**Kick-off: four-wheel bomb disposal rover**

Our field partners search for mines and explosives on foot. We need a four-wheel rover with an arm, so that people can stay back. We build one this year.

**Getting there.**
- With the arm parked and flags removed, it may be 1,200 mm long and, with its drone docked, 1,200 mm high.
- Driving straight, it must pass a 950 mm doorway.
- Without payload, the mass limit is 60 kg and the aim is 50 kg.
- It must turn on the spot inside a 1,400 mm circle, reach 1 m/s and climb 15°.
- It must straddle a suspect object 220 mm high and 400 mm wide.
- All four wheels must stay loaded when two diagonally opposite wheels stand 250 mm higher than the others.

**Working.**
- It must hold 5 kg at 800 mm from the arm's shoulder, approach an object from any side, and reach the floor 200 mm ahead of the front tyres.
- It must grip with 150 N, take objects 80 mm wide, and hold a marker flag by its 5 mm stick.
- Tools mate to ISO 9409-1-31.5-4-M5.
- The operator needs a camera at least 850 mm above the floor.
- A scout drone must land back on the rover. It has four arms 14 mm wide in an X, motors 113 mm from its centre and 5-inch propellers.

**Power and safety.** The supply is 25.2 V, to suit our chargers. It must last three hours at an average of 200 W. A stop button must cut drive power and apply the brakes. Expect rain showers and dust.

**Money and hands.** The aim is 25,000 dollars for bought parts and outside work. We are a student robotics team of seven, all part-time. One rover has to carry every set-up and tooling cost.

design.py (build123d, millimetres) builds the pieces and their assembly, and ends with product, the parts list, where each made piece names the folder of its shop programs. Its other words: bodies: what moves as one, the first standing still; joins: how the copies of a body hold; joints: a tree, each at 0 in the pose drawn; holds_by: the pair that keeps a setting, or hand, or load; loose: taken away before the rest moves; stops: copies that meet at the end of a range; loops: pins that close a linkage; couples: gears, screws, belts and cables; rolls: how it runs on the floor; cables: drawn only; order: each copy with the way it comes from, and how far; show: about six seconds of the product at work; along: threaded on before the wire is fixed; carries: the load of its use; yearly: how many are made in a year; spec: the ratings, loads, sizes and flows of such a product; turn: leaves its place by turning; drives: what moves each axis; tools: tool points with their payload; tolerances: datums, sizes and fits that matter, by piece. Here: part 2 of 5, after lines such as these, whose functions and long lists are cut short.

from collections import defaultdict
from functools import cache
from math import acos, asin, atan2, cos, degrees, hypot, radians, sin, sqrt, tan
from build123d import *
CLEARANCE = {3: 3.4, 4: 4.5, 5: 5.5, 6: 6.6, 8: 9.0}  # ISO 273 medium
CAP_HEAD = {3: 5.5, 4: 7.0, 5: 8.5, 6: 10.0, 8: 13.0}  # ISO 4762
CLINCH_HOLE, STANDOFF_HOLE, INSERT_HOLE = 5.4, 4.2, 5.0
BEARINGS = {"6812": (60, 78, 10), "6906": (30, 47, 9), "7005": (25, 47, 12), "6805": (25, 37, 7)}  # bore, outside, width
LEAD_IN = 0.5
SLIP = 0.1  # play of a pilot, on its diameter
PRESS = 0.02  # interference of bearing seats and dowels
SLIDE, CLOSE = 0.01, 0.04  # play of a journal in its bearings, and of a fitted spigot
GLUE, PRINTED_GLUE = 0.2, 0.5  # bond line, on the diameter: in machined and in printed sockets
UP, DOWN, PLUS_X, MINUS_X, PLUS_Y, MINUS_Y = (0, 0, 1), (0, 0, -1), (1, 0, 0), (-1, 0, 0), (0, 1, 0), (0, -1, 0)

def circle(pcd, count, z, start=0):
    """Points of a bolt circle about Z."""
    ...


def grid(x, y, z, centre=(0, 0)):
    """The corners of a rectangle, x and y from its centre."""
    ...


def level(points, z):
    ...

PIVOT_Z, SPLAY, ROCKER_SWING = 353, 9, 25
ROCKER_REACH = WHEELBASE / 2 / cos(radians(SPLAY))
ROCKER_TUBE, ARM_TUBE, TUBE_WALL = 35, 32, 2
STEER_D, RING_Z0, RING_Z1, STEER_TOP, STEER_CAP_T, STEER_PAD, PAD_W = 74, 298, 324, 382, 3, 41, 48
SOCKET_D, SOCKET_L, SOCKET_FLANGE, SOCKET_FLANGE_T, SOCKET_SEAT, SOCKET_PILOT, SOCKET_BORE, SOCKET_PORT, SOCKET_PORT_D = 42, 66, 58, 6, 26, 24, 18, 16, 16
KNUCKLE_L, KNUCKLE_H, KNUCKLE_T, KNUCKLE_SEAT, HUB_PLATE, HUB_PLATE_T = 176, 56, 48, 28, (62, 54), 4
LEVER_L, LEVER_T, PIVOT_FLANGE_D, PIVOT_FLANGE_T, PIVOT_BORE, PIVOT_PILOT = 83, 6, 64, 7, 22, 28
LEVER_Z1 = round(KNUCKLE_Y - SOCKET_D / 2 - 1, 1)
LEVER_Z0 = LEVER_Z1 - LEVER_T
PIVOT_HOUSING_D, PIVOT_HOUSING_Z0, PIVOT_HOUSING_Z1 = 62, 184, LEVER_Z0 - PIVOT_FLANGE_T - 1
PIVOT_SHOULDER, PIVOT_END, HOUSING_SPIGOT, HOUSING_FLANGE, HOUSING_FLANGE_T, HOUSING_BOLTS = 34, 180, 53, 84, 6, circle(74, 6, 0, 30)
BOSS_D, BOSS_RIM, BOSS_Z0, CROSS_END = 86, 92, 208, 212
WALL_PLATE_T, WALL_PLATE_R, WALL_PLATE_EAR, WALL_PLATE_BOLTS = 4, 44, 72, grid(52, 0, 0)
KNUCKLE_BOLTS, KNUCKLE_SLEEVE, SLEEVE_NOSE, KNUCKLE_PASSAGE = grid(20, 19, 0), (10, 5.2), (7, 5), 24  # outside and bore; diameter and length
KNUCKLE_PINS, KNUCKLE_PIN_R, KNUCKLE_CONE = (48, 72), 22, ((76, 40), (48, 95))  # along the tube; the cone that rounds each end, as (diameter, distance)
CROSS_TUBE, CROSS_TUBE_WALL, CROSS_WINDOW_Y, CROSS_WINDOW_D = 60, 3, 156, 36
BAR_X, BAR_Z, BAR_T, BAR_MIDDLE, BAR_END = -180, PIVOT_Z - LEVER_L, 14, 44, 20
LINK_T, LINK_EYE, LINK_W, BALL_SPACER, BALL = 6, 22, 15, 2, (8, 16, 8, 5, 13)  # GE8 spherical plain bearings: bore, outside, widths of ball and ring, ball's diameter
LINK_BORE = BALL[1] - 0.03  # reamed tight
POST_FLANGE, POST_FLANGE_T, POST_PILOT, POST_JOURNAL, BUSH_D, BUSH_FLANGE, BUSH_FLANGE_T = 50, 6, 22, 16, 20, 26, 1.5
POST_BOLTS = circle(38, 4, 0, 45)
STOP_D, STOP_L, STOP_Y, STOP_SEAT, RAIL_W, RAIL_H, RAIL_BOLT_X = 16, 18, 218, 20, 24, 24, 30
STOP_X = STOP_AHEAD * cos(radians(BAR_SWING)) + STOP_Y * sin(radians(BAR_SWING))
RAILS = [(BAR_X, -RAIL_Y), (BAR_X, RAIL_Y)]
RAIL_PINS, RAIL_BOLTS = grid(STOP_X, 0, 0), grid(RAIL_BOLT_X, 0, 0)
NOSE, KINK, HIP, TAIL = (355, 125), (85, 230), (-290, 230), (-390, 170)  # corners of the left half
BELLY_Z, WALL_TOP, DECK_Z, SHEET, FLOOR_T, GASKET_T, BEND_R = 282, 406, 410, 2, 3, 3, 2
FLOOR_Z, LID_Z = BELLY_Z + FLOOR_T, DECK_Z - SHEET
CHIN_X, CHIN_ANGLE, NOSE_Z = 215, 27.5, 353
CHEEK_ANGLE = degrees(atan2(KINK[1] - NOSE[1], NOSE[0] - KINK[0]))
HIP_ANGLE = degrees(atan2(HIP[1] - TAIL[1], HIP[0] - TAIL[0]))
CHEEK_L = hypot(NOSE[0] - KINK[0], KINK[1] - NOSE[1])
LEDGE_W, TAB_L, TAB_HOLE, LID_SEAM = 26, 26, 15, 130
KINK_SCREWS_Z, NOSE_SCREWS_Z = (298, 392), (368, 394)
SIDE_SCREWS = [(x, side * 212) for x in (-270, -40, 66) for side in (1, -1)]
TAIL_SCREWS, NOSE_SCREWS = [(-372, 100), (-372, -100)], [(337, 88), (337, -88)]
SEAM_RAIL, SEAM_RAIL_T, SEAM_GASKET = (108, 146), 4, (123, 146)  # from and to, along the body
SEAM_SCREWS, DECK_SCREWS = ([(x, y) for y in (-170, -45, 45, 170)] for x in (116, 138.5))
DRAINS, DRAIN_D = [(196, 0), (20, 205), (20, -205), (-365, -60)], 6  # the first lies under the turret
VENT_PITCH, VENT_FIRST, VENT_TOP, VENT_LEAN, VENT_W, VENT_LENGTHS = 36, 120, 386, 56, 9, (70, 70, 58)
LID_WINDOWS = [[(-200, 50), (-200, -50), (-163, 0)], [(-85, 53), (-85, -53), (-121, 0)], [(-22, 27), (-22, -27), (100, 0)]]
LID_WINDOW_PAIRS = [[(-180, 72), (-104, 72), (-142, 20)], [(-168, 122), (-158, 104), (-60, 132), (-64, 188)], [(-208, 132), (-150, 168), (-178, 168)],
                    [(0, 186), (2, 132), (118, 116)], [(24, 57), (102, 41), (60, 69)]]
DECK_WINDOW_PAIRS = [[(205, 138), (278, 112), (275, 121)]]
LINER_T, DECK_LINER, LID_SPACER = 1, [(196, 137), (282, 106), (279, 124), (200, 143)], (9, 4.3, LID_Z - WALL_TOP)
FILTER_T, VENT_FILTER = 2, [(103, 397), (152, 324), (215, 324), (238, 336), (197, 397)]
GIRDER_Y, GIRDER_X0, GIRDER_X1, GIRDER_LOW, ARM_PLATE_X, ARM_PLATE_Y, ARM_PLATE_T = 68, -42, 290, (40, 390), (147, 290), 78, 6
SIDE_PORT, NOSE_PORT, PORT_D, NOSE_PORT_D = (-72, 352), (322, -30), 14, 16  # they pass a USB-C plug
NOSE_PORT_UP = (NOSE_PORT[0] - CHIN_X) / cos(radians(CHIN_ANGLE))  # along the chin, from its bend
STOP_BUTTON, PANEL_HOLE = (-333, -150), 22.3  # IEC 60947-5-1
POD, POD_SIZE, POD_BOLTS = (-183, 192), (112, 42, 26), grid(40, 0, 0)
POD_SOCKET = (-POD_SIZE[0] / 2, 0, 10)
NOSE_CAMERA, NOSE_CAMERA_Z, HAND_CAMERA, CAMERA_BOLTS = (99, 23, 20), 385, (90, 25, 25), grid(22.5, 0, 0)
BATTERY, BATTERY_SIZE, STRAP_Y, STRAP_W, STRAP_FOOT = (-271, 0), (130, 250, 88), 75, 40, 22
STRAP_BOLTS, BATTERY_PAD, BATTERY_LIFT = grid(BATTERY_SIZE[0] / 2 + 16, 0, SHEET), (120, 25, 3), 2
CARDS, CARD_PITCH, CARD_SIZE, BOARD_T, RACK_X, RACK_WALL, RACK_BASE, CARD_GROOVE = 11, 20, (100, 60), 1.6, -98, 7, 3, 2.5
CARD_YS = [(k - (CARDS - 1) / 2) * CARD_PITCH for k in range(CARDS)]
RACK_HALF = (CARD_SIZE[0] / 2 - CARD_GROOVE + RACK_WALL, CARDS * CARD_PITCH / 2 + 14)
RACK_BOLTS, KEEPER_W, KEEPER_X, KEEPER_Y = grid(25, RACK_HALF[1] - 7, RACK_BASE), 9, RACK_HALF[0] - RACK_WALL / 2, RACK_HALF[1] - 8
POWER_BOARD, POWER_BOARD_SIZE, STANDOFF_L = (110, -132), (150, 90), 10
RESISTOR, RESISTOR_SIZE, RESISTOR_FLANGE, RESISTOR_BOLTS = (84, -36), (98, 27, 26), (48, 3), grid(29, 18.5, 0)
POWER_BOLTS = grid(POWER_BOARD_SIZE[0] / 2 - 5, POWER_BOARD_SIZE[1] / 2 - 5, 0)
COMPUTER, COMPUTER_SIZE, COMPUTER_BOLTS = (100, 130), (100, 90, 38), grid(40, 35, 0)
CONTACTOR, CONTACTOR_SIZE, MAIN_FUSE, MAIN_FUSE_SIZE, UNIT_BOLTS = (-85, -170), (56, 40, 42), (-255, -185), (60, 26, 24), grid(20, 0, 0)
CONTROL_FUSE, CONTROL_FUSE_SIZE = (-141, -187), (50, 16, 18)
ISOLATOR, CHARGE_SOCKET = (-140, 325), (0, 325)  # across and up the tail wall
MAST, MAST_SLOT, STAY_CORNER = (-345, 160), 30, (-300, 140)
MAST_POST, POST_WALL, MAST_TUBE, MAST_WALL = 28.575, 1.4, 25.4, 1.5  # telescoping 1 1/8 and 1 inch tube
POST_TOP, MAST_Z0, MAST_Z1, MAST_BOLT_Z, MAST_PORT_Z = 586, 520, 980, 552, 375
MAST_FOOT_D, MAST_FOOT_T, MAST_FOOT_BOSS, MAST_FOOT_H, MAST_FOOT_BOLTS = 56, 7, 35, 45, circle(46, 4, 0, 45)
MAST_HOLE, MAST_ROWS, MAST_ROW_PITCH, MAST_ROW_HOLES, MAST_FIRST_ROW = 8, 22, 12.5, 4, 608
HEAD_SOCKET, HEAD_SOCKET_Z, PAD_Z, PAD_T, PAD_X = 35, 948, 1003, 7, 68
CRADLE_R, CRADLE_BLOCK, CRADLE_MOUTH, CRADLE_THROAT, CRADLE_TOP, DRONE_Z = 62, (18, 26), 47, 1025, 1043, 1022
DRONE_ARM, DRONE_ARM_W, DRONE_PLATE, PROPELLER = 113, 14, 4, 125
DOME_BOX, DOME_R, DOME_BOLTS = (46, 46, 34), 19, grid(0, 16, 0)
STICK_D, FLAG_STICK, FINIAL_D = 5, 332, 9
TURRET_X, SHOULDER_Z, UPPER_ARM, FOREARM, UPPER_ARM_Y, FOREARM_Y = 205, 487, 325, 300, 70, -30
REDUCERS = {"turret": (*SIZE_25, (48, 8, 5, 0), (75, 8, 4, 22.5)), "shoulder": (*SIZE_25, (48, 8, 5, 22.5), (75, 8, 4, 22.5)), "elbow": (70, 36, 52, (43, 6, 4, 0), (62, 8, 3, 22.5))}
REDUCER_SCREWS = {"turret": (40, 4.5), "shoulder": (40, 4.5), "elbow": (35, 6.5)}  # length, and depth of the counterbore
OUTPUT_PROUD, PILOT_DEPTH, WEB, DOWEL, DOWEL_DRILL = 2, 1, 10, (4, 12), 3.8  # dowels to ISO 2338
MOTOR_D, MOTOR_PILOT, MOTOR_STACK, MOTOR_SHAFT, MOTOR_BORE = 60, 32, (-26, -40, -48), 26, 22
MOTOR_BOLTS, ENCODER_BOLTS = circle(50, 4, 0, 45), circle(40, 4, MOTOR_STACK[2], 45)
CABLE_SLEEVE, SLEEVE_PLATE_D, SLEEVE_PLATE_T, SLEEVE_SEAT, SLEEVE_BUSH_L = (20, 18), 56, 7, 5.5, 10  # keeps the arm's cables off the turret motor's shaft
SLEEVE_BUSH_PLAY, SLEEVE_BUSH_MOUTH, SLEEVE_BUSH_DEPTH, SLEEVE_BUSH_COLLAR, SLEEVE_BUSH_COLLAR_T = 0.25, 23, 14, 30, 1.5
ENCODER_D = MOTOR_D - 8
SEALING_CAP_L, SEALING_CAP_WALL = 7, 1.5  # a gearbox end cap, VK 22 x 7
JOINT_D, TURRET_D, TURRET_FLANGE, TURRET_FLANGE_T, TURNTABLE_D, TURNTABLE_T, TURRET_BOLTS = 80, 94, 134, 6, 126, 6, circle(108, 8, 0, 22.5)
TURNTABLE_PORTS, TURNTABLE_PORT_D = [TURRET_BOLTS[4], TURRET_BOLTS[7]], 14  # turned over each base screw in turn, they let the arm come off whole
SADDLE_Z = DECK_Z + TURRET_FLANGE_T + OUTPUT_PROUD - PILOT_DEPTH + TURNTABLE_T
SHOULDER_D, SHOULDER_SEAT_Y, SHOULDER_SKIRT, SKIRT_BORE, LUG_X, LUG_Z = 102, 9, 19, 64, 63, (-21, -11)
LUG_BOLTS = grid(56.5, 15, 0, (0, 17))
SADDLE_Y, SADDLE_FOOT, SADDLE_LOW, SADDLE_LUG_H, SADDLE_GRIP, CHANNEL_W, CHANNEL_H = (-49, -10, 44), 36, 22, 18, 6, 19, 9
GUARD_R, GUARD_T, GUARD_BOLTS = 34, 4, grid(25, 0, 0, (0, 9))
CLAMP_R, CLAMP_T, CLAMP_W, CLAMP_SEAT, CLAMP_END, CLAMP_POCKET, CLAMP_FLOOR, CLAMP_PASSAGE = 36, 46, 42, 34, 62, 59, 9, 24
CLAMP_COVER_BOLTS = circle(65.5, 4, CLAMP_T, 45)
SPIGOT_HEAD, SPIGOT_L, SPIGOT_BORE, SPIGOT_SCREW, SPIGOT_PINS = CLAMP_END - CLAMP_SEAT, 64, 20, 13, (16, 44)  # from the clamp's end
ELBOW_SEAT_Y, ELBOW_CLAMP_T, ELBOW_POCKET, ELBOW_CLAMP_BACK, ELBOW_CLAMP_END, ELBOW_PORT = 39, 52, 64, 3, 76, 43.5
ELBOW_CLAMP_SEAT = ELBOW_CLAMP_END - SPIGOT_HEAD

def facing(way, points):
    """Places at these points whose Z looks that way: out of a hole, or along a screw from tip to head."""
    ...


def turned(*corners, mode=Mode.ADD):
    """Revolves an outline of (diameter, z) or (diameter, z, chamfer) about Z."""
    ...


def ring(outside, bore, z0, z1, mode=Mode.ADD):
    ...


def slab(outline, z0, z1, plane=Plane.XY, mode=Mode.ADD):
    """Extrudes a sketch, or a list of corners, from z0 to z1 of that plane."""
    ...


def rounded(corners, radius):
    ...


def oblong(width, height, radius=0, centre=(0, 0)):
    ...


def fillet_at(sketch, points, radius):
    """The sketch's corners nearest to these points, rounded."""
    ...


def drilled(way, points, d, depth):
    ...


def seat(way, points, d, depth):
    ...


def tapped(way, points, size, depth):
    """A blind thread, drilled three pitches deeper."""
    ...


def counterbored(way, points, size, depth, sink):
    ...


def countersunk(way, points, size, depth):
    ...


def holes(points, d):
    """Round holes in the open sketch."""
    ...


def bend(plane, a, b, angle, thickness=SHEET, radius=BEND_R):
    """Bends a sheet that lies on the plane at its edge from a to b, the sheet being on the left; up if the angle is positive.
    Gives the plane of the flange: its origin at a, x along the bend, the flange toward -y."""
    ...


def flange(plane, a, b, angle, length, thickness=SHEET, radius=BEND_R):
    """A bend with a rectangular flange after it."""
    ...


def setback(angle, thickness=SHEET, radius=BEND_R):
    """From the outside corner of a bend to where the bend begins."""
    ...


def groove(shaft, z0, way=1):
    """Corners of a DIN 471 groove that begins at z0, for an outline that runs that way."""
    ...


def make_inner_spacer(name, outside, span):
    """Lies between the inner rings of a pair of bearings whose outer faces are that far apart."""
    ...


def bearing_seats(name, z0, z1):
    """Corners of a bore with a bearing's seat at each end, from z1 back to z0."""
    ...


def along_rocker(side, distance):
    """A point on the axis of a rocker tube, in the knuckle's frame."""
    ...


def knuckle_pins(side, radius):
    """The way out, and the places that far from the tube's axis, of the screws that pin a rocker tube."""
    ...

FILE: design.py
@cache
def make_knuckle():
    half, high, z0, z1 = KNUCKLE_L / 2, KNUCKLE_H / 2, LEVER_Z1, LEVER_Z1 + KNUCKLE_T
    waist, nose, rise = HUB_PLATE[0] / 2 + 1, SOCKET_D / 2 + 1, half * tan(radians(SPLAY))
    with BuildPart() as corners:
        turned(*KNUCKLE_CONE, (100, KNUCKLE_CONE[1][1]), (100, KNUCKLE_CONE[0][1]))
    with BuildPart() as knuckle:
        slab(rounded([(-half, -nose), (-half + 28, -high), (half - 28, -high), (half, -nose), (half, nose), (half - 28, high), (-half + 28, high), (-half, nose)], 4), z0, z1 + rise)
        plan = [(-half, z0 + rise), (-waist, z0), (waist, z0), (half, z0 + rise), (half - 6, z1 + rise - 4), (waist + 6, z1 + 3), (waist, z1), (-waist, z1), (-waist - 6, z1 + 3), (-half + 6, z1 + rise - 4)]
        slab(plan, -high, high, Plane.XZ, Mode.INTERSECT)
        for side in (1, -1):
            way, end = (side * cos(radians(SPLAY)), 0, sin(radians(SPLAY))), along_rocker(side, half + 5)
            drilled(way, [end], ROCKER_TUBE + PRINTED_GLUE, half + 5 - KNUCKLE_SEAT)
            drilled(way, [end], KNUCKLE_PASSAGE, half + 8)
            with Locations(*facing(way, [along_rocker(side, 0)])):
                add(corners.part, mode=Mode.SUBTRACT)
            drilled(*knuckle_pins(side, KNUCKLE_PIN_R + 2), 6.5, 2)
            drilled(*knuckle_pins(side, KNUCKLE_PIN_R), 2.3, 8)
        slab(oblong(54, 22, 6), z0, z0 + 14, mode=Mode.SUBTRACT)  # room for the cables to turn
        drilled(UP, level(KNUCKLE_BOLTS, z1), KNUCKLE_SLEEVE[0] + 0.3, KNUCKLE_T)
        drilled(UP, [(0, 0, z1)], 22, KNUCKLE_T)
    return knuckle.part


@cache
def make_knuckle_sleeve():
    """Bonded in the nylon, it takes the screw's clamping load; its nose dowels the knuckle to the lever."""
    (outside, bore), (nose, length) = KNUCKLE_SLEEVE, SLEEVE_NOSE
    with BuildPart() as sleeve:
        turned((bore, -length), (nose + PRESS, -length, 0.3), (nose + PRESS, 0), (outside, 0), (outside, KNUCKLE_T, 0.3), (bore, KNUCKLE_T))
    return sleeve.part


@cache
def make_carbon_tube(outside, length, pins):
    """pins: the way, the distance from the end and the diameter of each hole."""
    with BuildPart() as tube:  # its holes are drilled by hand through the fitting, after bonding
        ring(outside, outside - 2 * TUBE_WALL, 0, length)
        for way, at, d in pins:
            drilled(way, [Vector(way) * outside / 2 + Vector(0, 0, at)], d, outside / 2)
    return tube.part


def make_rocker_tube():
    start = ROCKER_REACH - STEER_PAD - SOCKET_SEAT
    return make_carbon_tube(ROCKER_TUBE, start - KNUCKLE_SEAT, tuple((PLUS_X, start - at, 3) for at in KNUCKLE_PINS))


@cache
def make_hub_plate():
    with BuildPart() as plate:
        with BuildSketch():
            RectangleRounded(*HUB_PLATE, 3)
            holes(KNUCKLE_BOLTS, CLEARANCE[5])
            holes([(0, 0)], 14)
            holes(circle(28, 4, 0), 5)
        extrude(amount=HUB_PLATE_T)
    return plate.part


@cache
def make_rocker_lever():
    with BuildPart() as lever:
        with BuildSketch():
            Circle(PIVOT_FLANGE_D / 2 + 3)
            with Locations((0, -LEVER_L)):
                Circle(LINK_EYE / 2)
            Polygon((-22, 0), (-LINK_EYE / 2, -LEVER_L), (LINK_EYE / 2, -LEVER_L), (22, 0), align=None)
            holes([(0, 0)], PIVOT_PILOT + 0.2)
            holes(KNUCKLE_BOLTS, SLEEVE_NOSE[0])
            holes([(0, -LEVER_L)], BALL[0])
        extrude(amount=LEVER_T)
    return lever.part


@cache
def make_pivot_shaft():
    shaft, end, back = BEARINGS["6906"][0] - SLIDE, PIVOT_END, LEVER_Z0 - PIVOT_FLANGE_T
    with BuildPart() as pivot:
        turned((PIVOT_BORE, LEVER_Z1 - 1, 1), (PIVOT_PILOT, LEVER_Z1 - 1, LEAD_IN), (PIVOT_PILOT, LEVER_Z0), (PIVOT_FLANGE_D, LEVER_Z0, LEAD_IN), (PIVOT_FLANGE_D, back, LEAD_IN), (PIVOT_SHOULDER, back),
               (PIVOT_SHOULDER, PIVOT_HOUSING_Z1), (shaft, PIVOT_HOUSING_Z1), *groove(shaft, PIVOT_HOUSING_Z0, -1), (shaft, end, LEAD_IN), (PIVOT_BORE, end, 1))
        drilled(UP, level(KNUCKLE_BOLTS, LEVER_Z0), 5, PIVOT_FLANGE_T)
    return pivot.part


@cache
def make_pivot_housing():
    spigot, flange, wall = HOUSING_SPIGOT - CLOSE, HOUSING_FLANGE - 0.5, KINK[1]
    with BuildPart() as housing:
        turned((spigot, PIVOT_HOUSING_Z0, 1), (spigot, wall - HOUSING_FLANGE_T), (flange, wall - HOUSING_FLANGE_T, LEAD_IN), (flange, wall), (PIVOT_HOUSING_D, wall), (PIVOT_HOUSING_D, PIVOT_HOUSING_Z1, 1),
               *bearing_seats("6906", PIVOT_HOUSING_Z0, PIVOT_HOUSING_Z1))
        drilled(UP, level(HOUSING_BOLTS, wall), CLEARANCE[5], HOUSING_FLANGE_T)
    return housing.part


def make_pivot_spacer():
    return make_inner_spacer("6906", PIVOT_SHOULDER, PIVOT_HOUSING_Z1 - PIVOT_HOUSING_Z0)


@cache
def make_pivot_boss():
    """Welded between cross tube and wall: the seat and the threads for the pivot housing's flange, bored in line and tapped after welding."""
    face, wall, tube = KINK[1] - HOUSING_FLANGE_T, KINK[1] - SHEET, CROSS_TUBE + 0.2
    with BuildPart() as boss:
        turned((tube, BOSS_Z0, LEAD_IN), (BOSS_D, BOSS_Z0, LEAD_IN), (BOSS_D, face - 4), (BOSS_RIM, face - 4), (BOSS_RIM, wall), (HOUSING_FLANGE, wall), (HOUSING_FLANGE, face),
               (HOUSING_SPIGOT, face, LEAD_IN), (HOUSING_SPIGOT, CROSS_END), (tube, CROSS_END))
        drilled(UP, level(HOUSING_BOLTS, face), 5, face - BOSS_Z0)
    return boss.part


@cache
def make_wall_plate():
    with BuildPart() as plate:
        with BuildSketch():
            add(rounded([(-WALL_PLATE_EAR, 0), (0, -50), (WALL_PLATE_EAR, 0), (0, 50)], 9))
            Circle(WALL_PLATE_R)
            holes([(0, 0)], PIVOT_HOUSING_D + 0.3)
            holes(HOUSING_BOLTS, CLEARANCE[5])
            holes(WALL_PLATE_BOLTS, CLEARANCE[4])
        extrude(amount=WALL_PLATE_T)
    return plate.part


@cache
def make_link():
    with BuildPart() as link:
        with BuildSketch():
            Rectangle(-BAR_X, LINK_W)
            with Locations(*grid(-BAR_X / 2, 0, 0)):
                Circle(LINK_EYE / 2)
            holes(grid(-BAR_X / 2, 0, 0), LINK_BORE)
        extrude(amount=LINK_T)
    return link.part


@cache
def make_ball_spacer():
    with BuildPart() as spacer:
        ring(CAP_HEAD[BALL[0]], BALL[0] + 0.1, 0, BALL_SPACER)
    return spacer.part


@cache
def make_differential_bar():
    with BuildPart() as bar:
        with BuildSketch() as outline:
            Polygon((BAR_MIDDLE / 2, 0), (BAR_END / 2, LEVER_Z1), (-BAR_END / 2, LEVER_Z1), (-BAR_MIDDLE / 2, 0), (-BAR_END / 2, -LEVER_Z1), (BAR_END / 2, -LEVER_Z1), align=None)
            fillet(outline.vertices(), 2)
            holes([(0, 0)], BUSH_D)
        extrude(amount=BAR_T)
        for side in (1, -1):
            tapped((0, side, 0), [(0, side * LEVER_Z1, BAR_T / 2)], BALL[0], 17)
    return bar.part


@cache
def make_bar_post():
    shoulder, end, journal = BAR_Z + BAR_T / 2 + BUSH_FLANGE_T + 0.1, BAR_Z - BAR_T / 2 - 0.2, POST_JOURNAL
    with BuildPart() as post:
        turned((0, end), (journal, end, LEAD_IN), (journal, shoulder), (POST_PILOT, shoulder, LEAD_IN), (POST_PILOT, FLOOR_Z), (POST_FLANGE, FLOOR_Z), (POST_FLANGE, FLOOR_Z + POST_FLANGE_T, 1), (0, FLOOR_Z + POST_FLANGE_T))
        tapped(DOWN, [(0, 0, end)], 8, 13)
        drilled(DOWN, level(POST_BOLTS, FLOOR_Z), 5, POST_FLANGE_T)
    return post.part


@cache
def make_bar_stop():
    pin, tip = STOP_D - 0.05, -FLOOR_T - STOP_L
    with BuildPart() as stop:
        turned((0, tip), (pin, tip, 1), (pin, STOP_SEAT, LEAD_IN), (0, STOP_SEAT))
        tapped(UP, [(0, 0, STOP_SEAT)], 6, 11)
    return stop.part


def rail_outline():
    return oblong(2 * round(STOP_X) + RAIL_W, RAIL_W, 3)


@cache
def make_stop_rail():
    """Lies on the floor and holds the two pins between which one end of the bar swings."""
    with BuildPart() as rail:
        slab(rail_outline(), 0, RAIL_H)
        seat(DOWN, RAIL_PINS, STOP_D, STOP_SEAT)
        drilled(UP, level(RAIL_PINS, RAIL_H), CLEARANCE[6], RAIL_H - STOP_SEAT)
        tapped(DOWN, RAIL_BOLTS, 6, 11)
    return rail.part


# ================================================================ body
def plan(inset=0):
    """The body seen from above, that far inside its walls' outer faces."""
    left = [NOSE, KINK, HIP, TAIL]
    with BuildSketch() as outline:
        Polygon(*left, *[(x, -y) for x, y in reversed(left)], align=None)
        if inset:
            offset(amount=-inset, kind=Kind.INTERSECTION)
    return outline.sketch


def on_floor(centre, points):
    return [(centre[0] + p[0], centre[1] + p[1], FLOOR_Z) for p in points]


def both_sides(windows):
    return [[(x, side * y) for x, y in window] for window in windows for side in (1, -1)]


def chin_z(x):
    """The height of the belly's underside where it rises to the nose."""
    return BELLY_Z + (x - CHIN_X) * tan(radians(CHIN_ANGLE))


def cheek_plane(side):
    """The inner face of a cheek panel: x from the kink to the nose, y up."""
    along = Vector(cos(radians(CHEEK_ANGLE)), -side * sin(radians(CHEEK_ANGLE)))
    return Plane((KINK[0], side * KINK[1], 0), along, along.cross(Vector(UP)))


CHEEK_SCREWS = [(TAB_HOLE, z) for z in KINK_SCREWS_Z] + [(CHEEK_L - TAB_HOLE, z) for z in NOSE_SCREWS_Z]
FLOOR_NUTS = [*[p for side in (1, -1) for p in on_floor((BATTERY[0], side * STRAP_Y), STRAP_BOLTS)], *on_floor((RACK_X, 0), RACK_BOLTS), *on_floor(RESISTOR, RESISTOR_BOLTS)]
FLOOR_M4 = [*on_floor(COMPUTER, COMPUTER_BOLTS), *[p for unit in (CONTACTOR, MAIN_FUSE, CONTROL_FUSE) for p in on_floor(unit, UNIT_BOLTS)]]
FLOOR_M5 = [*on_floor((BAR_X, 0), POST_BOLTS), *on_floor(MAST, MAST_FOOT_BOLTS)]


@cache
def make_floor():
    start = CHIN_X - setback(CHIN_ANGLE, FLOOR_T, FLOOR_T)
    half = lambda x: KINK[1] - (x - KINK[0]) * tan(radians(CHEEK_ANGLE)) - SHEET - 0.3
    slope = (NOSE[0] - SHEET - CHIN_X) / cos(radians(CHIN_ANGLE)) - setback(CHIN_ANGLE, FLOOR_T, FLOOR_T)
    with BuildPart() as floor:
        with BuildSketch(Plane.XY.offset(BELLY_Z)):
            add(plan(SHEET))
            add(oblong(400, 600, centre=(start + 200, 0)), mode=Mode.SUBTRACT)
            holes(FLOOR_NUTS, CLINCH_HOLE)
            holes(FLOOR_M4, CLEARANCE[4])
            holes(FLOOR_M5, CLEARANCE[5])
            for rail in RAILS:
                holes(on_floor(rail, RAIL_PINS), STOP_D + 0.5)
                holes(on_floor(rail, RAIL_BOLTS), CLEARANCE[6])
            holes([(BAR_X, 0)], POST_PILOT + 0.2)
            holes([MAST], 8)  # rain that gets into the mast runs out here
            holes(DRAINS, DRAIN_D)
            holes(on_floor(POWER_BOARD, POWER_BOLTS), STANDOFF_HOLE)
        extrude(amount=FLOOR_T)
        root, tip = half(start + 3), half(NOSE[0] - SHEET) - 1
        chin = bend(Plane.XY.offset(BELLY_Z), (start, -root), (start, root), CHIN_ANGLE, FLOOR_T, FLOOR_T)
        with BuildSketch(chin):
            Polygon((0, 0), (root - tip, -slope), (root + tip, -slope), (2 * root, 0), align=None)
            holes([(root + NOSE_PORT[1], -NOSE_PORT_UP)], NOSE_PORT_D)
        extrude(amount=FLOOR_T)
    return floor.part


def ledge(plane, x0, x1):
    """The inward flange at the top of a wall, on which the lid lies."""
    top = WALL_TOP - setback(90)
    flange(plane, (x1, top), (x0, top), 90, LEDGE_W - setback(90))


@cache
def make_side_wall_left():
    wall, top = Plane((0, KINK[1], 0), PLUS_X, MINUS_Y), WALL_TOP - setback(90)
    x0, x1 = HIP[0] + setback(HIP_ANGLE), KINK[0] - setback(CHEEK_ANGLE)
    hip = hypot(HIP[0] - TAIL[0], HIP[1] - TAIL[1]) - setback(HIP_ANGLE) - SHEET * tan(radians((90 - HIP_ANGLE) / 2))
    with BuildPart() as side:
        with BuildSketch(wall):
            Polygon((x0, BELLY_Z), (x1, BELLY_Z), (x1, top), (x0, top), align=None)
            holes([(0, PIVOT_Z)], HOUSING_FLANGE + 0.5)
            holes([(x, PIVOT_Z) for x, _, _ in WALL_PLATE_BOLTS], CLINCH_HOLE)
            holes([SIDE_PORT], PORT_D)
        extrude(amount=SHEET)
        ledge(wall, x0 + 6, x1 - 4)
        tab = flange(wall, (x1, FLOOR_Z + 3), (x1, top), CHEEK_ANGLE, TAB_L)
        rear = bend(wall, (x0, top), (x0, BELLY_Z), HIP_ANGLE)
        slab([(0, 0), (top - BELLY_Z, 0), (top - BELLY_Z, -hip), (top - WALL_TOP, -hip), (top - WALL_TOP, -6), (0, -6)], 0, SHEET, rear)
        drilled(UP, level([p for p in SIDE_SCREWS if p[1] > 0], WALL_TOP), CLINCH_HOLE, SHEET)
        drilled(-tab.z_dir, [cheek_plane(1).from_local_coords(p) for p in CHEEK_SCREWS[:2]], CLINCH_HOLE, SHEET)
    return side.part


@cache
def make_side_wall_right():
    with BuildPart() as side:
        add(mirror(make_side_wall_left(), Plane.XZ, mode=Mode.PRIVATE))
    return side.part


@cache
def make_tail_wall():
    wall, top, half = Plane((TAIL[0], 0, 0), PLUS_Y, PLUS_X), WALL_TOP - setback(90), TAIL[1] - SHEET * tan(radians((90 - HIP_ANGLE) / 2))
    with BuildPart() as tail:
        with BuildSketch(wall):
            ear = [(half, BELLY_Z), (half, WALL_TOP), (half - 28, WALL_TOP), (half - 28, top)]
            Polygon(*ear, *[(-x, z) for x, z in reversed(ear)], align=None)
            holes([ISOLATOR, CHARGE_SOCKET], PANEL_HOLE)
        extrude(amount=SHEET)
        ledge(wall, -half + 30, half - 30)
        drilled(UP, level(TAIL_SCREWS, WALL_TOP), CLINCH_HOLE, SHEET)
    return tail.part


@cache
def make_nose_wall():
    wall, top, half = Plane((NOSE[0], 0, 0), MINUS_Y, MINUS_X), WALL_TOP - setback(90), NOSE[1] - setback(90 - CHEEK_ANGLE)
    with BuildPart() as nose:
        with BuildSketch(wall):
            Polygon((-half, NOSE_Z), (half, NOSE_Z), (half, top), (-half, top), align=None)
            holes([(x, NOSE_CAMERA_Z) for x, _, _ in CAMERA_BOLTS], CLEARANCE[3])
        extrude(amount=SHEET)
        ledge(wall, -half + 12, half - 12)
        for side, a, b in ((-1, (half, NOSE_Z + 6), (half, top)), (1, (-half, top), (-half, NOSE_Z + 6))):
            tab = flange(wall, a, b, 90 - CHEEK_ANGLE, TAB_L - 3)
            drilled(-tab.z_dir, [cheek_plane(side).from_local_coords(p) for p in CHEEK_SCREWS[2:]], CLINCH_HOLE, SHEET)
        drilled(UP, level(NOSE_SCREWS, WALL_TOP), CLINCH_HOLE, SHEET)
    return nose.part


@cache
def make_cheek_panel():
    chin = (CHIN_X - KINK[0]) / cos(radians(CHEEK_ANGLE))
    with BuildPart() as panel:
        with BuildSketch():
            add(rounded([(0, BELLY_Z), (chin, BELLY_Z), (CHEEK_L, NOSE_Z), (CHEEK_L, WALL_TOP), (0, WALL_TOP)], 1.5))
            holes(CHEEK_SCREWS, CLEARANCE[4])
            for k, length in enumerate(VENT_LENGTHS):
                with Locations(Location((VENT_FIRST + k * VENT_PITCH, VENT_TOP), -VENT_LEAN) * Pos(length / 2 - VENT_W / 2)):
                    SlotOverall(length, VENT_W, mode=Mode.SUBTRACT)
        extrude(amount=SHEET)
    return panel.part


@cache
def make_girder():
    top, lift = LID_Z - ARM_PLATE_T, FLOOR_T / cos(radians(CHIN_ANGLE))
    knee = CHIN_X - FLOOR_T * tan(radians(CHIN_ANGLE / 2))
    with BuildPart() as girder:
        with BuildSketch() as outline:
            Polygon((GIRDER_X0, FLOOR_Z), (knee, FLOOR_Z), (GIRDER_X1, chin_z(GIRDER_X1) + lift), (GIRDER_X1, top), (SEAM_RAIL[0], top), GIRDER_LOW, (GIRDER_X0, GIRDER_LOW[1]), align=None)
            fillet_at(outline, [(knee, FLOOR_Z)], 6)
            holes([(0, PIVOT_Z)], CROSS_TUBE + 0.3)
            add(rounded([(50, 302), (150, 302), (150, 380), (50, 380)], 12), mode=Mode.SUBTRACT)
            add(rounded([(170, 302), (212, 302), (272, 334), (272, 380), (170, 380)], 12), mode=Mode.SUBTRACT)
        extrude(amount=FLOOR_T)
    return girder.part


@cache
def make_arm_plate():
    with BuildPart() as plate:
        with BuildSketch():
            add(oblong(ARM_PLATE_X[1] - ARM_PLATE_X[0], 2 * ARM_PLATE_Y, 5, (sum(ARM_PLATE_X) / 2, 0)))
            holes([(TURRET_X, 0)], TURRET_D + 0.4)
            holes(on_floor((TURRET_X, 0), TURRET_BOLTS), 6)
        extrude(amount=ARM_PLATE_T)
    return plate.part


def strip(span, inset):
    """A band across the body."""
    with BuildSketch() as band:
        add(plan(inset))
        add(oblong(span[1] - span[0], 600, centre=(sum(span) / 2, 0)), mode=Mode.INTERSECT)
    return band.sketch


@cache
def make_seam_rail():
    """Lies on the girders, and carries the gasket under the seam between lid and deck."""
    with BuildPart() as rail:
        with BuildSketch() as outline:
            add(strip(SEAM_RAIL, SHEET + 0.5))
            fillet(outline.vertices(), 2)
            holes(SEAM_SCREWS + DECK_SCREWS, CLINCH_HOLE)
        extrude(amount=SEAM_RAIL_T)
    return rail.part


@cache
def make_cross_tube():
    with BuildPart() as tube:
        ring(CROSS_TUBE, CROSS_TUBE - 2 * CROSS_TUBE_WALL, -CROSS_END, CROSS_END)
        drilled(MINUS_X, [(-CROSS_TUBE / 2, 0, side * CROSS_WINDOW_Y) for side in (1, -1)], CROSS_WINDOW_D, CROSS_TUBE / 3)
    return tube.part


@cache
def make_lid():
    with BuildPart() as lid:
        with BuildSketch() as outline:
            add(plan(-SHEET))
            fillet(outline.vertices(), 6)
            add(oblong(400, 600, centre=(LID_SEAM + 200, 0)), mode=Mode.SUBTRACT)
            for window in LID_WINDOWS + both_sides(LID_WINDOW_PAIRS):
                add(rounded(window, 1), mode=Mode.SUBTRACT)
            holes(SIDE_SCREWS + TAIL_SCREWS + SEAM_SCREWS, CLEARANCE[4])
            holes([p for side in (1, -1) for p in on_floor((POD[0], side * POD[1]), POD_BOLTS)], CLEARANCE[3])
            holes([STOP_BUTTON], PANEL_HOLE)
            add(oblong(MAST_SLOT, 100, MAST_SLOT / 2 - 0.5, (MAST[0], MAST[1] + 50 - MAST_SLOT / 2)), mode=Mode.SUBTRACT)  # the lid comes off sideways past the mast
        extrude(amount=SHEET)
    return lid.part


@cache
def make_deck():
    with BuildPart() as deck:
        with BuildSketch() as outline:
            add(plan(-SHEET))
            fillet(outline.vertices(), 6)
            add(oblong(800, 600, centre=(LID_SEAM + 0.4 - 400, 0)), mode=Mode.SUBTRACT)
            for window in both_sides(DECK_WINDOW_PAIRS):
                add(rounded(window, 1), mode=Mode.SUBTRACT)
            holes(NOSE_SCREWS + DECK_SCREWS, CLEARANCE[4])
            holes([(TURRET_X, 0)], TURRET_D + 0.4)
            holes(on_floor((TURRET_X, 0), TURRET_BOLTS), CLEARANCE[6])
        extrude(amount=SHEET)
    return deck.part

@cache
def make_lid_liner():
    half = [(108, 84), (122, 84), (122, 143), (20, 198), (-110, 198), (-135, 176), (-222, 176)]
    with BuildPart() as liner:  # smoked, under the lid's windows
        slab(rounded([*half, *[(x, -y) for x, y in reversed(half)]], 4), 0, LINER_T)
    return liner.part


@cache
def make_deck_liner():
    with BuildPart() as liner:
        slab(rounded(DECK_LINER, 1.5), 0, LINER_T)
    return liner.part


@cache
def make_vent_filter():
    with BuildPart() as mat:
        slab(rounded(VENT_FILTER, 3), 0, FILTER_T)
    return mat.part


def mast_corner(inset):
    """The rear left corner of the body, in which the mast stands."""
    with BuildSketch() as corner:
        add(plan(inset))
        add(oblong(200, 200, centre=(STAY_CORNER[0] - 100, STAY_CORNER[1] + 100)), mode=Mode.INTERSECT)
    return corner.sketch


@cache
def make_mast_stay():
    with BuildPart() as stay:
        with BuildSketch():
            add(mast_corner(SHEET))
            holes([MAST], MAST_POST + 0.3)
        extrude(amount=FLOOR_T)
    return stay.part


@cache
def make_gasket():
    with BuildPart() as gasket:
        with BuildSketch():
            add(plan(-SHEET + 0.5))
            add(plan(LEDGE_W), mode=Mode.SUBTRACT)
            add(mast_corner(SHEET))
            add(strip(SEAM_GASKET, SHEET))
            holes(SIDE_SCREWS + TAIL_SCREWS + NOSE_SCREWS + DECK_SCREWS, LID_SPACER[0] - 0.3)  # it grips the spacers and the mast
            holes([MAST], MAST_POST - 1)
        extrude(amount=GASKET_T)
    return gasket.part


@cache
def make_battery_strap():
    half, high = BATTERY_SIZE[0] / 2 + 0.5 - BEND_R, BATTERY_SIZE[2] + BATTERY_LIFT
    top = Plane.XY.offset(high)
    with BuildPart() as strap:
        slab(oblong(2 * half, STRAP_W), 0, SHEET, top)
        for side in (1, -1):
            length = high - BEND_R - setback(90)
            leg = flange(top, (side * half, -side * STRAP_W / 2), (side * half, side * STRAP_W / 2), -90, length)
            flange(leg, (0, -length), (STRAP_W, -length), 90, STRAP_FOOT - BEND_R)
        drilled(UP, STRAP_BOLTS, CLEARANCE[4], SHEET)
    return strap.part


@cache
def make_battery_pad():
    with BuildPart() as pad:
        slab(oblong(*BATTERY_PAD[:2], 3), 0, BATTERY_PAD[2])
    return pad.part


@cache
def make_card_rack():
    (x, y), top = RACK_HALF, RACK_BASE + CARD_SIZE[1] + 0.3
    with BuildPart() as rack:
        slab(oblong(2 * x, 2 * y, 3), 0, top)
        slab(oblong(2 * (x - RACK_WALL), 2 * y), RACK_BASE, top, mode=Mode.SUBTRACT)
        with BuildSketch(Plane.XY.offset(RACK_BASE)):
            with Locations(*[(0, at) for at in CARD_YS]):
                Rectangle(CARD_SIZE[0] + 0.5, BOARD_T + 0.5)
        extrude(amount=top, mode=Mode.SUBTRACT)
        with BuildSketch(Plane.YZ):
            with Locations(*[(at + CARD_PITCH / 2, top / 2) for at in CARD_YS[:-1]]):
                SlotOverall(44, 11, rotation=90)
        extrude(amount=x, both=True, mode=Mode.SUBTRACT)
        drilled(UP, RACK_BOLTS, CLEARANCE[4], RACK_BASE)
        drilled(UP, grid(KEEPER_X, KEEPER_Y, top), 2.3, 10)
    return rack.part


@cache
def make_card_keeper():
    with BuildPart() as keeper:
        with BuildSketch():
            RectangleRounded(KEEPER_W, 2 * RACK_HALF[1], 3)
            holes(grid(0, KEEPER_Y, 0), CLEARANCE[3])
        extrude(amount=SHEET)
    return keeper.part


@cache
def make_driver_card():
    with BuildPart() as card:
        slab(oblong(*CARD_SIZE), 0, BOARD_T)
    return card.part


@cache
def make_power_board():
    with BuildPart() as board:
        slab(oblong(*POWER_BOARD_SIZE), 0, BOARD_T)
        drilled(UP, level(POWER_BOLTS, BOARD_T), 3.2, BOARD_T)
    return board.part


@cache
def make_case(size, radius, bolts=(), thread=4):
    """A bought unit in a rounded case that stands on z = 0, with threads in its base."""
    with BuildPart() as case:
        slab(oblong(size[0], size[1]), 0, size[2])
        fillet(case.edges().filter_by(Axis.Z), radius)
        fillet(case.edges().group_by(Axis.Z)[-1], radius - 1)
        if bolts:
            drilled(DOWN, bolts, thread, 7)
    return case.part


@cache
def make_brake_resistor():
    (length, width, height), (across, thick) = RESISTOR_SIZE, RESISTOR_FLANGE
    with BuildPart() as resistor:
        slab(oblong(length, across, 2), 0, thick)
        slab(oblong(width, height, 3, (0, height / 2)), -length / 2, length / 2, Plane.YZ)
        drilled(UP, level(RESISTOR_BOLTS, thick), CLEARANCE[4], thick)
    return resistor.part


@cache
def make_computer():
    with BuildPart() as computer:
        add(make_case(COMPUTER_SIZE, 4, tuple(COMPUTER_BOLTS)))
        with BuildSketch(Plane.XY.offset(COMPUTER_SIZE[2] - 8)):
            with GridLocations(0, 9, 1, 8):
                Rectangle(COMPUTER_SIZE[0], 5)
        extrude(amount=8, mode=Mode.SUBTRACT)
    return computer.part


@cache
def make_camera(size, which):
    """A depth camera whose back lies on z = 0."""
    width, height, depth = size
    with BuildPart() as camera:
        if which == "body":
            slab(oblong(width, height, height / 2 - 3), 0, depth - 1)
            drilled(DOWN, CAMERA_BOLTS, 3, 6)
        else:
            slab(oblong(width - 4, height - 4, height / 2 - 5), depth - 1, depth)
            drilled(UP, [(x, 0, depth) for x in (-30, -10, 12, 30)], 9, 0.5)
    return camera.part


@cache
def make_panel_switch(which):
    """Switches and the charge socket, for a 22.3 mm hole; the panel's face is z = 0."""
    with BuildPart() as switch:
        turned((0, -38), (20, -38), (20, -16), (22, -16), (22, 0), (30, 0), (30, 8, 1), (0, 8))
        if which == "stop":
            turned((0, 8), (26, 8), (26, 17), (38, 21), (38, 28, 2), (0, 29))
        elif which == "isolator":
            slab(oblong(30, 7, 3), 8, 14)
        else:
            turned((0, 8), (26, 8), (26, 12, 1), (0, 12))  # its dust cap
    return switch.part


@cache
def make_pod():
    with BuildPart() as pod:
        add(make_case(POD_SIZE, 10, tuple(POD_BOLTS), 3))
        drilled(MINUS_X, [POD_SOCKET], 8, 7)
    return pod.part


@cache
def make_pod_plug():
    with BuildPart() as plug:
        turned((0, -6), (8, -6, LEAD_IN), (8, 0), (11, 0), (11, 14), (7, 22), (0, 22))
    return plug.part


# ================================================================ mast
@cache
def make_mast_foot():
    with BuildPart() as foot:
        turned((MAST_POST + GLUE, 0), (MAST_FOOT_D, 0), (MAST_FOOT_D, MAST_FOOT_T, LEAD_IN), (MAST_FOOT_BOSS, MAST_FOOT_T), (MAST_FOOT_BOSS, MAST_FOOT_H, LEAD_IN), (MAST_POST + GLUE, MAST_FOOT_H, LEAD_IN))
        drilled(DOWN, MAST_FOOT_BOLTS, 5, MAST_FOOT_T)
    return foot.part


@cache
def make_mast_post():
    with BuildPart() as post:
        ring(MAST_POST, MAST_POST - 2 * POST_WALL, FLOOR_Z, POST_TOP)
        drilled(PLUS_Y, [(0, MAST_POST / 2, MAST_BOLT_Z)], CLEARANCE[4], MAST_POST)
        drilled(PLUS_X, [(MAST_POST / 2, 0, MAST_PORT_Z)], PORT_D, MAST_POST / 2)
    return post.part


def mast_holes():
    """The way and the mouth of each hole through the mast's lightened middle."""
    return [((x, y, 0), (x * MAST_TUBE / 2, y * MAST_TUBE / 2, z)) for row in range(MAST_ROWS)
            for x, y, z in circle(2, MAST_ROW_HOLES, MAST_FIRST_ROW + row * MAST_ROW_PITCH, (row % 2 + 0.5) * 180 / MAST_ROW_HOLES)[: MAST_ROW_HOLES // 2]]


@cache
def make_mast_tube():
    with BuildPart() as tube:
        ring(MAST_TUBE, MAST_TUBE - 2 * MAST_WALL, MAST_Z0, MAST_Z1)
        drilled(PLUS_Y, [(0, MAST_TUBE / 2, MAST_BOLT_Z)], CLEARANCE[4], MAST_TUBE)
        with Locations(*[Plane((0, 0, at[2]), z_dir=way) for way, at in mast_holes()]):
            Cylinder(MAST_HOLE / 2, MAST_TUBE + 2, mode=Mode.SUBTRACT)
    return tube.part


@cache
def make_mast_head():
    top, slot, lip = PAD_Z + PAD_T, (DRONE_ARM_W + 1) / 2, CRADLE_MOUTH / 2
    half = [(CRADLE_BLOCK[1] / 2, top), (CRADLE_BLOCK[1] / 2, CRADLE_THROAT), (lip + 3, CRADLE_TOP - 3), (lip + 3, CRADLE_TOP - 1), (lip + 1, CRADLE_TOP), (lip, CRADLE_TOP), (slot, CRADLE_THROAT), (slot, DRONE_Z)]
    with BuildPart() as fork:  # its vee leads one of the drone's arms down into the slot
        slab([*half, *[(-y, z) for y, z in reversed(half)]], -CRADLE_BLOCK[0] / 2, CRADLE_BLOCK[0] / 2, Plane.YZ)
    with BuildPart() as head:
        turned((0, HEAD_SOCKET_Z), (HEAD_SOCKET, HEAD_SOCKET_Z, 2), (HEAD_SOCKET, top), (0, top))
        with BuildSketch(Plane.XY.offset(PAD_Z)):
            add(oblong(PAD_X, HEAD_SOCKET, centre=(PAD_X / 2, 0)))
            with Locations((PAD_X, 0)):
                RectangleRounded(70, 70, 10)
                with PolarLocations(0, 2, 45, 180):
                    Rectangle(2 * CRADLE_R + CRADLE_BLOCK[0], CRADLE_BLOCK[1])
        extrude(amount=PAD_T)
        with Locations((PAD_X, 0)), PolarLocations(CRADLE_R, 4, 45):
            add(fork.part)
        seat(DOWN, [(0, 0, HEAD_SOCKET_Z)], MAST_TUBE + PRINTED_GLUE, MAST_Z1 - HEAD_SOCKET_Z)
        drilled(DOWN, [(0, 0, MAST_Z1)], 22, PAD_Z - MAST_Z1 - 3)
        drilled(PLUS_X, [(HEAD_SOCKET / 2, 0, PAD_Z - 11)], PORT_D, HEAD_SOCKET / 2)
        drilled(UP, [(PAD_X + x, y, top) for x, y, _ in DOME_BOLTS], CLEARANCE[3], PAD_T)
    return head.part


@cache
def make_dome():
    with BuildPart() as dome:
        Sphere(DOME_R, arc_size1=0, align=(Align.CENTER, Align.CENTER, Align.MIN))
    return dome.part


@cache
def make_drone(which):
    with BuildPart() as drone:
        if which == "frame":
            with BuildSketch():
                RectangleRounded(100, 40, 8)
                with PolarLocations(0, 2, 45, 180):
                    Rectangle(2 * DRONE_ARM, DRONE_ARM_W)
                with PolarLocations(DRONE_ARM, 4, 45):
                    Circle(16)
            extrude(amount=DRONE_PLATE)
            slab(oblong(36, 34, 4), DRONE_PLATE, 26)  # flight controller
            slab(oblong(20, 20, 4, (38, 0)), DRONE_PLATE, 26)  # camera
            slab(oblong(96, 38, 8), 26, 28)
        elif which == "battery":
            slab(oblong(72, 35, 4), 28, 54)
        elif which == "motor":
            turned((0, DRONE_PLATE), (28, DRONE_PLATE), (28, 21, 2), (8, 21), (8, 24), (0, 24))
        else:
            ring(12, 0, 24, 31)
            with BuildSketch(Plane.XY.offset(26)):
                with PolarLocations(PROPELLER / 4, 2):
                    Ellipse(PROPELLER / 4, 7)
            extrude(amount=2)
    return drone.part


@cache
def make_flag_stick():
    with BuildPart() as stick:
        ring(STICK_D, 0, 0, FLAG_STICK - FINIAL_D / 2)
        with Locations((0, 0, FLAG_STICK - FINIAL_D / 2)):
            Sphere(FINIAL_D / 2)
    return stick.part


@cache
def make_flag_cloth():
    """Cloth that hangs in a fold from the top of its stick, on the stick's -y side."""
    corners = [(-3, 316), (-81, 146), (28, 84), (76, 172), (4, 316)]
    left, right, face = min(x for x, _ in corners) - 1, max(x for x, _ in corners) + 4, -STICK_D / 2
    fold = [(left, face - 7), (left / 2, face - 14), (-4, face), (4, face), (right, face - 12)]
    with BuildPart() as cloth:
        slab(fold + [(x, y - 0.6) for x, y in reversed(fold)], 0, FLAG_STICK)
        slab(corners, -30, 30, Plane.XZ, Mode.INTERSECT)
    return cloth.part


# ================================================================ arm drives: z runs toward the output, from the face on which the reducer sits
def output_bolts(joint, z):
    pcd, count, _, start = REDUCERS[joint][3]
    return circle(pcd, count, z, start)


def case_bolts(joint, z):
    pcd, count, _, start = REDUCERS[joint][4]
    return circle(pcd, count, z, start)


def shaft_flat(play):
    """What the flat takes from the motor's shaft."""
    return oblong(4, MOTOR_SHAFT, centre=(MOTOR_SHAFT / 2 + 1 + play, 0))


@cache
def make_reducer(joint, which):
    case, length, output, (pcd, _, output_thread, _), (_, _, case_thread, _) = REDUCERS[joint]
    cup = output - 6
    with BuildPart() as unit:
        if which == "case":
            turned((cup + 0.2, 0), (case - SLIP, 0, LEAD_IN), (case - SLIP, length, LEAD_IN), (output + 0.1, length), (output + 0.1, 12), (cup + 0.2, 12))
            counterbored(UP, case_bolts(joint, length), case_thread, length, REDUCER_SCREWS[joint][1])
        elif which == "flexspline":
            top = length + OUTPUT_PROUD
            turned((cup - 2, 2), (cup, 2), (cup, top - 14), (output - SLIP, top - 14), (output - SLIP, top, LEAD_IN), (MOTOR_SHAFT, top), (MOTOR_SHAFT, top - 14), (cup - 2, top - 14))
            drilled(UP, output_bolts(joint, top), output_thread, 12)
            if joint == "elbow":
                drilled(UP, circle(pcd, 2, top, 90), DOWEL[0] + 0.02, DOWEL[1] / 2 + 0.5)
        else:
            turned((MOTOR_SHAFT + 0.04, 2, LEAD_IN), (cup - 2.2, 2), (cup - 2.2, 11), (MOTOR_SHAFT + 0.04, 11))
            slab(shaft_flat(0.02), 2, 11)
    return unit.part


@cache
def make_arm_motor(which):
    """The flat motor of turret, shoulder and elbow; z = 0 is its flange."""
    motor, brake, encoder = MOTOR_STACK
    bore = MOTOR_SHAFT + 0.1
    with BuildPart() as unit:
        if which == "stator":
            turned((bore, motor), (MOTOR_D, motor, 1), (MOTOR_D, 0, 1), (MOTOR_PILOT - SLIP, 0), (MOTOR_PILOT - SLIP, 2, LEAD_IN), (bore, 2), (bore, -5), (41, -5), (41, motor + 4), (bore, motor + 4))
            drilled(UP, MOTOR_BOLTS, 4, 8)
        elif which == "rotor":
            turned((MOTOR_BORE, encoder + 1), (MOTOR_SHAFT, encoder + 1), (MOTOR_SHAFT, motor + 4.2), (40, motor + 4.2), (40, -5.2), (MOTOR_SHAFT, -5.2), (MOTOR_SHAFT, WEB + 11, LEAD_IN), (MOTOR_BORE, WEB + 11))
            slab(shaft_flat(0), WEB + 2, WEB + 11, mode=Mode.SUBTRACT)
        elif which == "brake":
            turned((bore + 0.4, brake), (MOTOR_D - 2, brake, 1), (MOTOR_D - 2, motor), (bore + 0.4, motor))
        else:
            turned((bore + 0.4, encoder), (ENCODER_D - SLIP, encoder, LEAD_IN), (ENCODER_D - SLIP, brake), (bore + 0.4, brake))
            drilled(DOWN, ENCODER_BOLTS, 3, 6)
    return unit.part


@cache
def make_sealing_cap():
    """Shuts a motor's hollow shaft, so that the gear behind it keeps its grease and takes in no grit; z = 0 is its closed face."""
    bore = MOTOR_BORE - 2 * SEALING_CAP_WALL
    with BuildPart() as cap:
        turned((0, 0), (MOTOR_BORE, 0), (MOTOR_BORE, SEALING_CAP_L, LEAD_IN), (bore, SEALING_CAP_L), (bore, SEALING_CAP_WALL), (0, SEALING_CAP_WALL))
    return cap.part


SADDLE_BOLTS = [p for p in output_bolts("turret", 0) if abs(p[0]) > CHANNEL_W / 2]  # the two on the cables' way stay empty


@cache
def make_turret_housing():
    case, length = REDUCERS["turret"][:2]
    with BuildPart() as housing:
        turned((MOTOR_PILOT, -WEB, LEAD_IN), (TURRET_D, -WEB, 1), (TURRET_D, length - TURRET_FLANGE_T), (TURRET_FLANGE, length - TURRET_FLANGE_T), (TURRET_FLANGE, length, 1),
               (case, length, LEAD_IN), (case, 0), (MOTOR_PILOT, 0))
        drilled(UP, case_bolts("turret", 0), 4, WEB)
        countersunk(UP, MOTOR_BOLTS, 4, WEB)
        countersunk(UP, level(TURRET_BOLTS, length), 6, TURRET_FLANGE_T)
    return housing.part


ENCODER_Z, SLEEVE_BUSH_Z = MOTOR_STACK[2] - WEB, REDUCERS["turret"][1] + OUTPUT_PROUD - SLEEVE_BUSH_DEPTH


@cache
def make_cable_sleeve():
    """Stands in a seat of its plate below, and in a bush in the reducer's output above."""
    with BuildPart() as sleeve:
        ring(*CABLE_SLEEVE, ENCODER_Z - SLEEVE_SEAT, SLEEVE_BUSH_Z + SLEEVE_BUSH_L)
    return sleeve.part


@cache
def make_sleeve_plate():
    (outside, bore), back = CABLE_SLEEVE, -SLEEVE_PLATE_T
    with BuildPart() as plate:  # its rim centres it on the encoder, and the cables bend over its mouth
        turned((bore, back, 1), (SLEEVE_PLATE_D, back, LEAD_IN), (SLEEVE_PLATE_D, 2.5), (ENCODER_D, 2.5, LEAD_IN), (ENCODER_D, 0), (outside + SLIP, 0, LEAD_IN), (outside + SLIP, -SLEEVE_SEAT), (bore, -SLEEVE_SEAT))
        drilled(UP, level(ENCODER_BOLTS, 0), CLEARANCE[3], SLEEVE_PLATE_T)
    return plate.part


@cache
def make_sleeve_bush():
    """Hangs by its collar on the reducer's output; the cables bend away in its wider mouth."""
    bore, outside, top = CABLE_SLEEVE[0] + SLEEVE_BUSH_PLAY, MOTOR_SHAFT + 2 * PRESS, SLEEVE_BUSH_DEPTH + SLEEVE_BUSH_COLLAR_T
    with BuildPart() as bush:  # it also keeps rain out of the reducer
        turned((bore, 0, LEAD_IN), (outside, 0, LEAD_IN), (outside, SLEEVE_BUSH_DEPTH), (SLEEVE_BUSH_COLLAR, SLEEVE_BUSH_DEPTH), (SLEEVE_BUSH_COLLAR, top),
               (SLEEVE_BUSH_MOUTH, top, 1), (SLEEVE_BUSH_MOUTH, SLEEVE_BUSH_L), (bore, SLEEVE_BUSH_L))
    return bush.part


@cache
def make_turntable():
    output = REDUCERS["turret"][2]
    with BuildPart() as table:
        turned((32, PILOT_DEPTH), (output, PILOT_DEPTH), (output, 0, LEAD_IN), (TURNTABLE_D, 0, LEAD_IN), (TURNTABLE_D, TURNTABLE_T, 2), (32, TURNTABLE_T, 1))
        drilled(UP, level(SADDLE_BOLTS, TURNTABLE_T), CLEARANCE[5], TURNTABLE_T)
        drilled(UP, level(TURNTABLE_PORTS, TURNTABLE_T), TURNTABLE_PORT_D, TURNTABLE_T)
    return table.part


def saddle_outline(lugs):
    """The saddle seen along the shoulder's axis: its low front, or the back with the lugs."""
    axis = SHOULDER_Z - SADDLE_Z
    top = axis + LUG_Z[0] if lugs else SADDLE_LOW
    half = [(SADDLE_FOOT, 0), (LUG_X, top - SADDLE_LUG_H), (LUG_X, top)] if lugs else [(SADDLE_FOOT, 0), (SADDLE_FOOT, top)]
    with BuildSketch() as outline:
        Polygon(*half, *[(-x, y) for x, y in reversed(half)], align=None)
        holes([(0, axis)], SHOULDER_D + 0.4)
        if lugs:
            chamfer(outline.vertices().group_by(Axis.Y)[-1].sort_by(lambda v: abs(v.X))[:2], 6)
    return outline.sketch


def saddle_slot():
    return oblong(CHANNEL_W, 40, 6, (0, -8))


@cache
def make_saddle():
    front, step, back = SADDLE_Y
    top = SHOULDER_Z - SADDLE_Z + LUG_Z[0]
    with BuildPart() as saddle:
        slab(saddle_outline(True), -back, -step, Plane.XZ)
        slab(saddle_outline(False), -step, -front, Plane.XZ)
        slab(oblong(CHANNEL_W, back, centre=(0, back / 2)), 0, CHANNEL_H, mode=Mode.SUBTRACT)  # the arm's cables leave here
        slab(saddle_slot(), 0, SADDLE_LOW, mode=Mode.SUBTRACT)
        counterbored(UP, level(SADDLE_BOLTS, SADDLE_LOW), 5, SADDLE_LOW, SADDLE_LOW - SADDLE_GRIP)
        tapped(UP, level(LUG_BOLTS, top), 5, 11)
        tapped(MINUS_Y, [(x, front, z) for x, z, _ in GUARD_BOLTS], 4, 9)
    return saddle.part


def shoulder_outline():
    with BuildSketch() as outline:
        Circle(SHOULDER_D / 2)
        add(oblong(2 * LUG_X, LUG_Z[1] - LUG_Z[0], centre=(0, sum(LUG_Z) / 2)))
        fillet(outline.vertices().filter_by(lambda v: abs(v.X) < LUG_X - 1 and abs(v.Y) > 1), 8.5)
    return outline.sketch


def shoulder_lug_bolts(y):
    return [(-x, y, at - SHOULDER_SEAT_Y) for x, at, _ in LUG_BOLTS]


@cache
def make_shoulder_housing():
    case, length = REDUCERS["shoulder"][:2]
    with BuildPart() as housing:
        slab(shoulder_outline(), -SHOULDER_SKIRT, length)
        seat(UP, [(0, 0, length)], case, length)
        drilled(DOWN, [(0, 0, -SHOULDER_SKIRT)], SKIRT_BORE, SHOULDER_SKIRT - WEB)
        seat(DOWN, [(0, 0, -WEB)], MOTOR_PILOT, WEB)
        slab(oblong(CHANNEL_W, SHOULDER_D / 2, centre=(0, -SHOULDER_D / 3)), -SHOULDER_SKIRT, -WEB, mode=Mode.SUBTRACT)  # for the motor's cable
        drilled(UP, case_bolts("shoulder", 0), 4, SHOULDER_SKIRT)
        countersunk(UP, MOTOR_BOLTS, 4, WEB)
        counterbored(PLUS_Y, shoulder_lug_bolts(0), 5, -LUG_Z[0], -LUG_Z[1])
    return housing.part


@cache
def make_motor_guard():
    axis = SHOULDER_Z - SADDLE_Z
    with BuildPart() as guard:
        with BuildSketch():
            with Locations((0, axis)):
                Circle(GUARD_R)
            add(rounded([(-GUARD_R + 2, 1), (GUARD_R - 2, 1), (GUARD_R - 8, axis), (-GUARD_R + 8, axis)], 3))
            holes([(0, axis)], 18)
            holes([(x, axis + y) for x, y, _ in ENCODER_BOLTS], CLEARANCE[3])
            holes(GUARD_BOLTS, CLEARANCE[4])
            add(oblong(32, 18, 6, (0, 20)), mode=Mode.SUBTRACT)
        extrude(amount=GUARD_T)
    return guard.part


def clamp_outline(radius, end):
    with BuildSketch() as outline:
        Circle(radius)
        Rectangle(end, CLAMP_W, align=(Align.MIN, Align.CENTER))
        fillet(outline.vertices().filter_by(lambda v: 0 < v.X < end - 1 and abs(v.Y) > 1), 20)
        chamfer(outline.vertices().group_by(Axis.X)[-1], 3)
    return outline.sketch


def tube_bore(z, inside, end):
    """In a clamp: the seat of the tube's spigot, the holes for its two screws, and the cables' way on from it."""
    seat(PLUS_X, [(end, 0, z)], ARM_TUBE, SPIGOT_HEAD)
    drilled(PLUS_X, [(end - SPIGOT_HEAD, 0, z)], CLAMP_PASSAGE, end - SPIGOT_HEAD - inside)
    drilled(PLUS_Y, [(end - SPIGOT_SCREW, CLAMP_W / 2, z)], CLEARANCE[4], CLAMP_W)


def tube_pins(radius, start=0):
    """Two screws on the arm's left pin each bonded plug in its tube"""
    return [(radius, 0, start + at) for at in SPIGOT_PINS]


@cache
def make_tube_spigot():
    """Its head is fitted and screwed in a clamp; its shank is bonded two diameters deep in the tube, and anodised against the carbon."""
    head, shank = ARM_TUBE - CLOSE, ARM_TUBE - 2 * TUBE_WALL - GLUE
    with BuildPart() as spigot:
        turned((SPIGOT_BORE, -SPIGOT_HEAD, 1), (head, -SPIGOT_HEAD, LEAD_IN), (head, 0), (shank, 0), (shank, SPIGOT_L, 1), (SPIGOT_BORE, SPIGOT_L, 1))
        drilled(PLUS_Y, [(0, head / 2, -SPIGOT_SCREW)], 4, head)
        drilled(PLUS_X, tube_pins(shank / 2), 3, shank / 2)
    return spigot.part


def make_upper_arm_tube():
    length = UPPER_ARM - CLAMP_END - ELBOW_CLAMP_END
    return make_carbon_tube(ARM_TUBE, length, tuple((PLUS_X, z, CLEARANCE[3]) for at in SPIGOT_PINS for z in (at, length - at)))


@cache
def make_shoulder_clamp():
    with BuildPart() as clamp:
        slab(clamp_outline(CLAMP_R, CLAMP_END), 0, CLAMP_T)
        seat(DOWN, [(0, 0, 0)], REDUCERS["shoulder"][2], PILOT_DEPTH)
        drilled(UP, [(0, 0, CLAMP_T)], CLAMP_POCKET, CLAMP_T - CLAMP_FLOOR)
        drilled(UP, output_bolts("shoulder", CLAMP_FLOOR), CLEARANCE[5], CLAMP_FLOOR)
        tapped(UP, CLAMP_COVER_BOLTS, 3, 7)
        tube_bore(CLAMP_T / 2, 20, CLAMP_END)
    return clamp.part


@cache
def make_clamp_cover():
    with BuildPart() as cover:
        with BuildSketch():
            Circle(CLAMP_R)
            holes([(0, 0)], CLAMP_PASSAGE)
            holes(CLAMP_COVER_BOLTS, CLEARANCE[3])
        extrude(amount=SHEET)
    return cover.part


ELBOW_TUBE_Z = UPPER_ARM_Y - ELBOW_SEAT_Y - WEB


def elbow_slot():
    """Open to the pocket and to its mouth: the motor slides in with its lead, and the wrist's cables leave by its outer end."""
    return oblong(24, CHANNEL_W, 5.5, (ELBOW_CLAMP_SEAT - 12, 0))
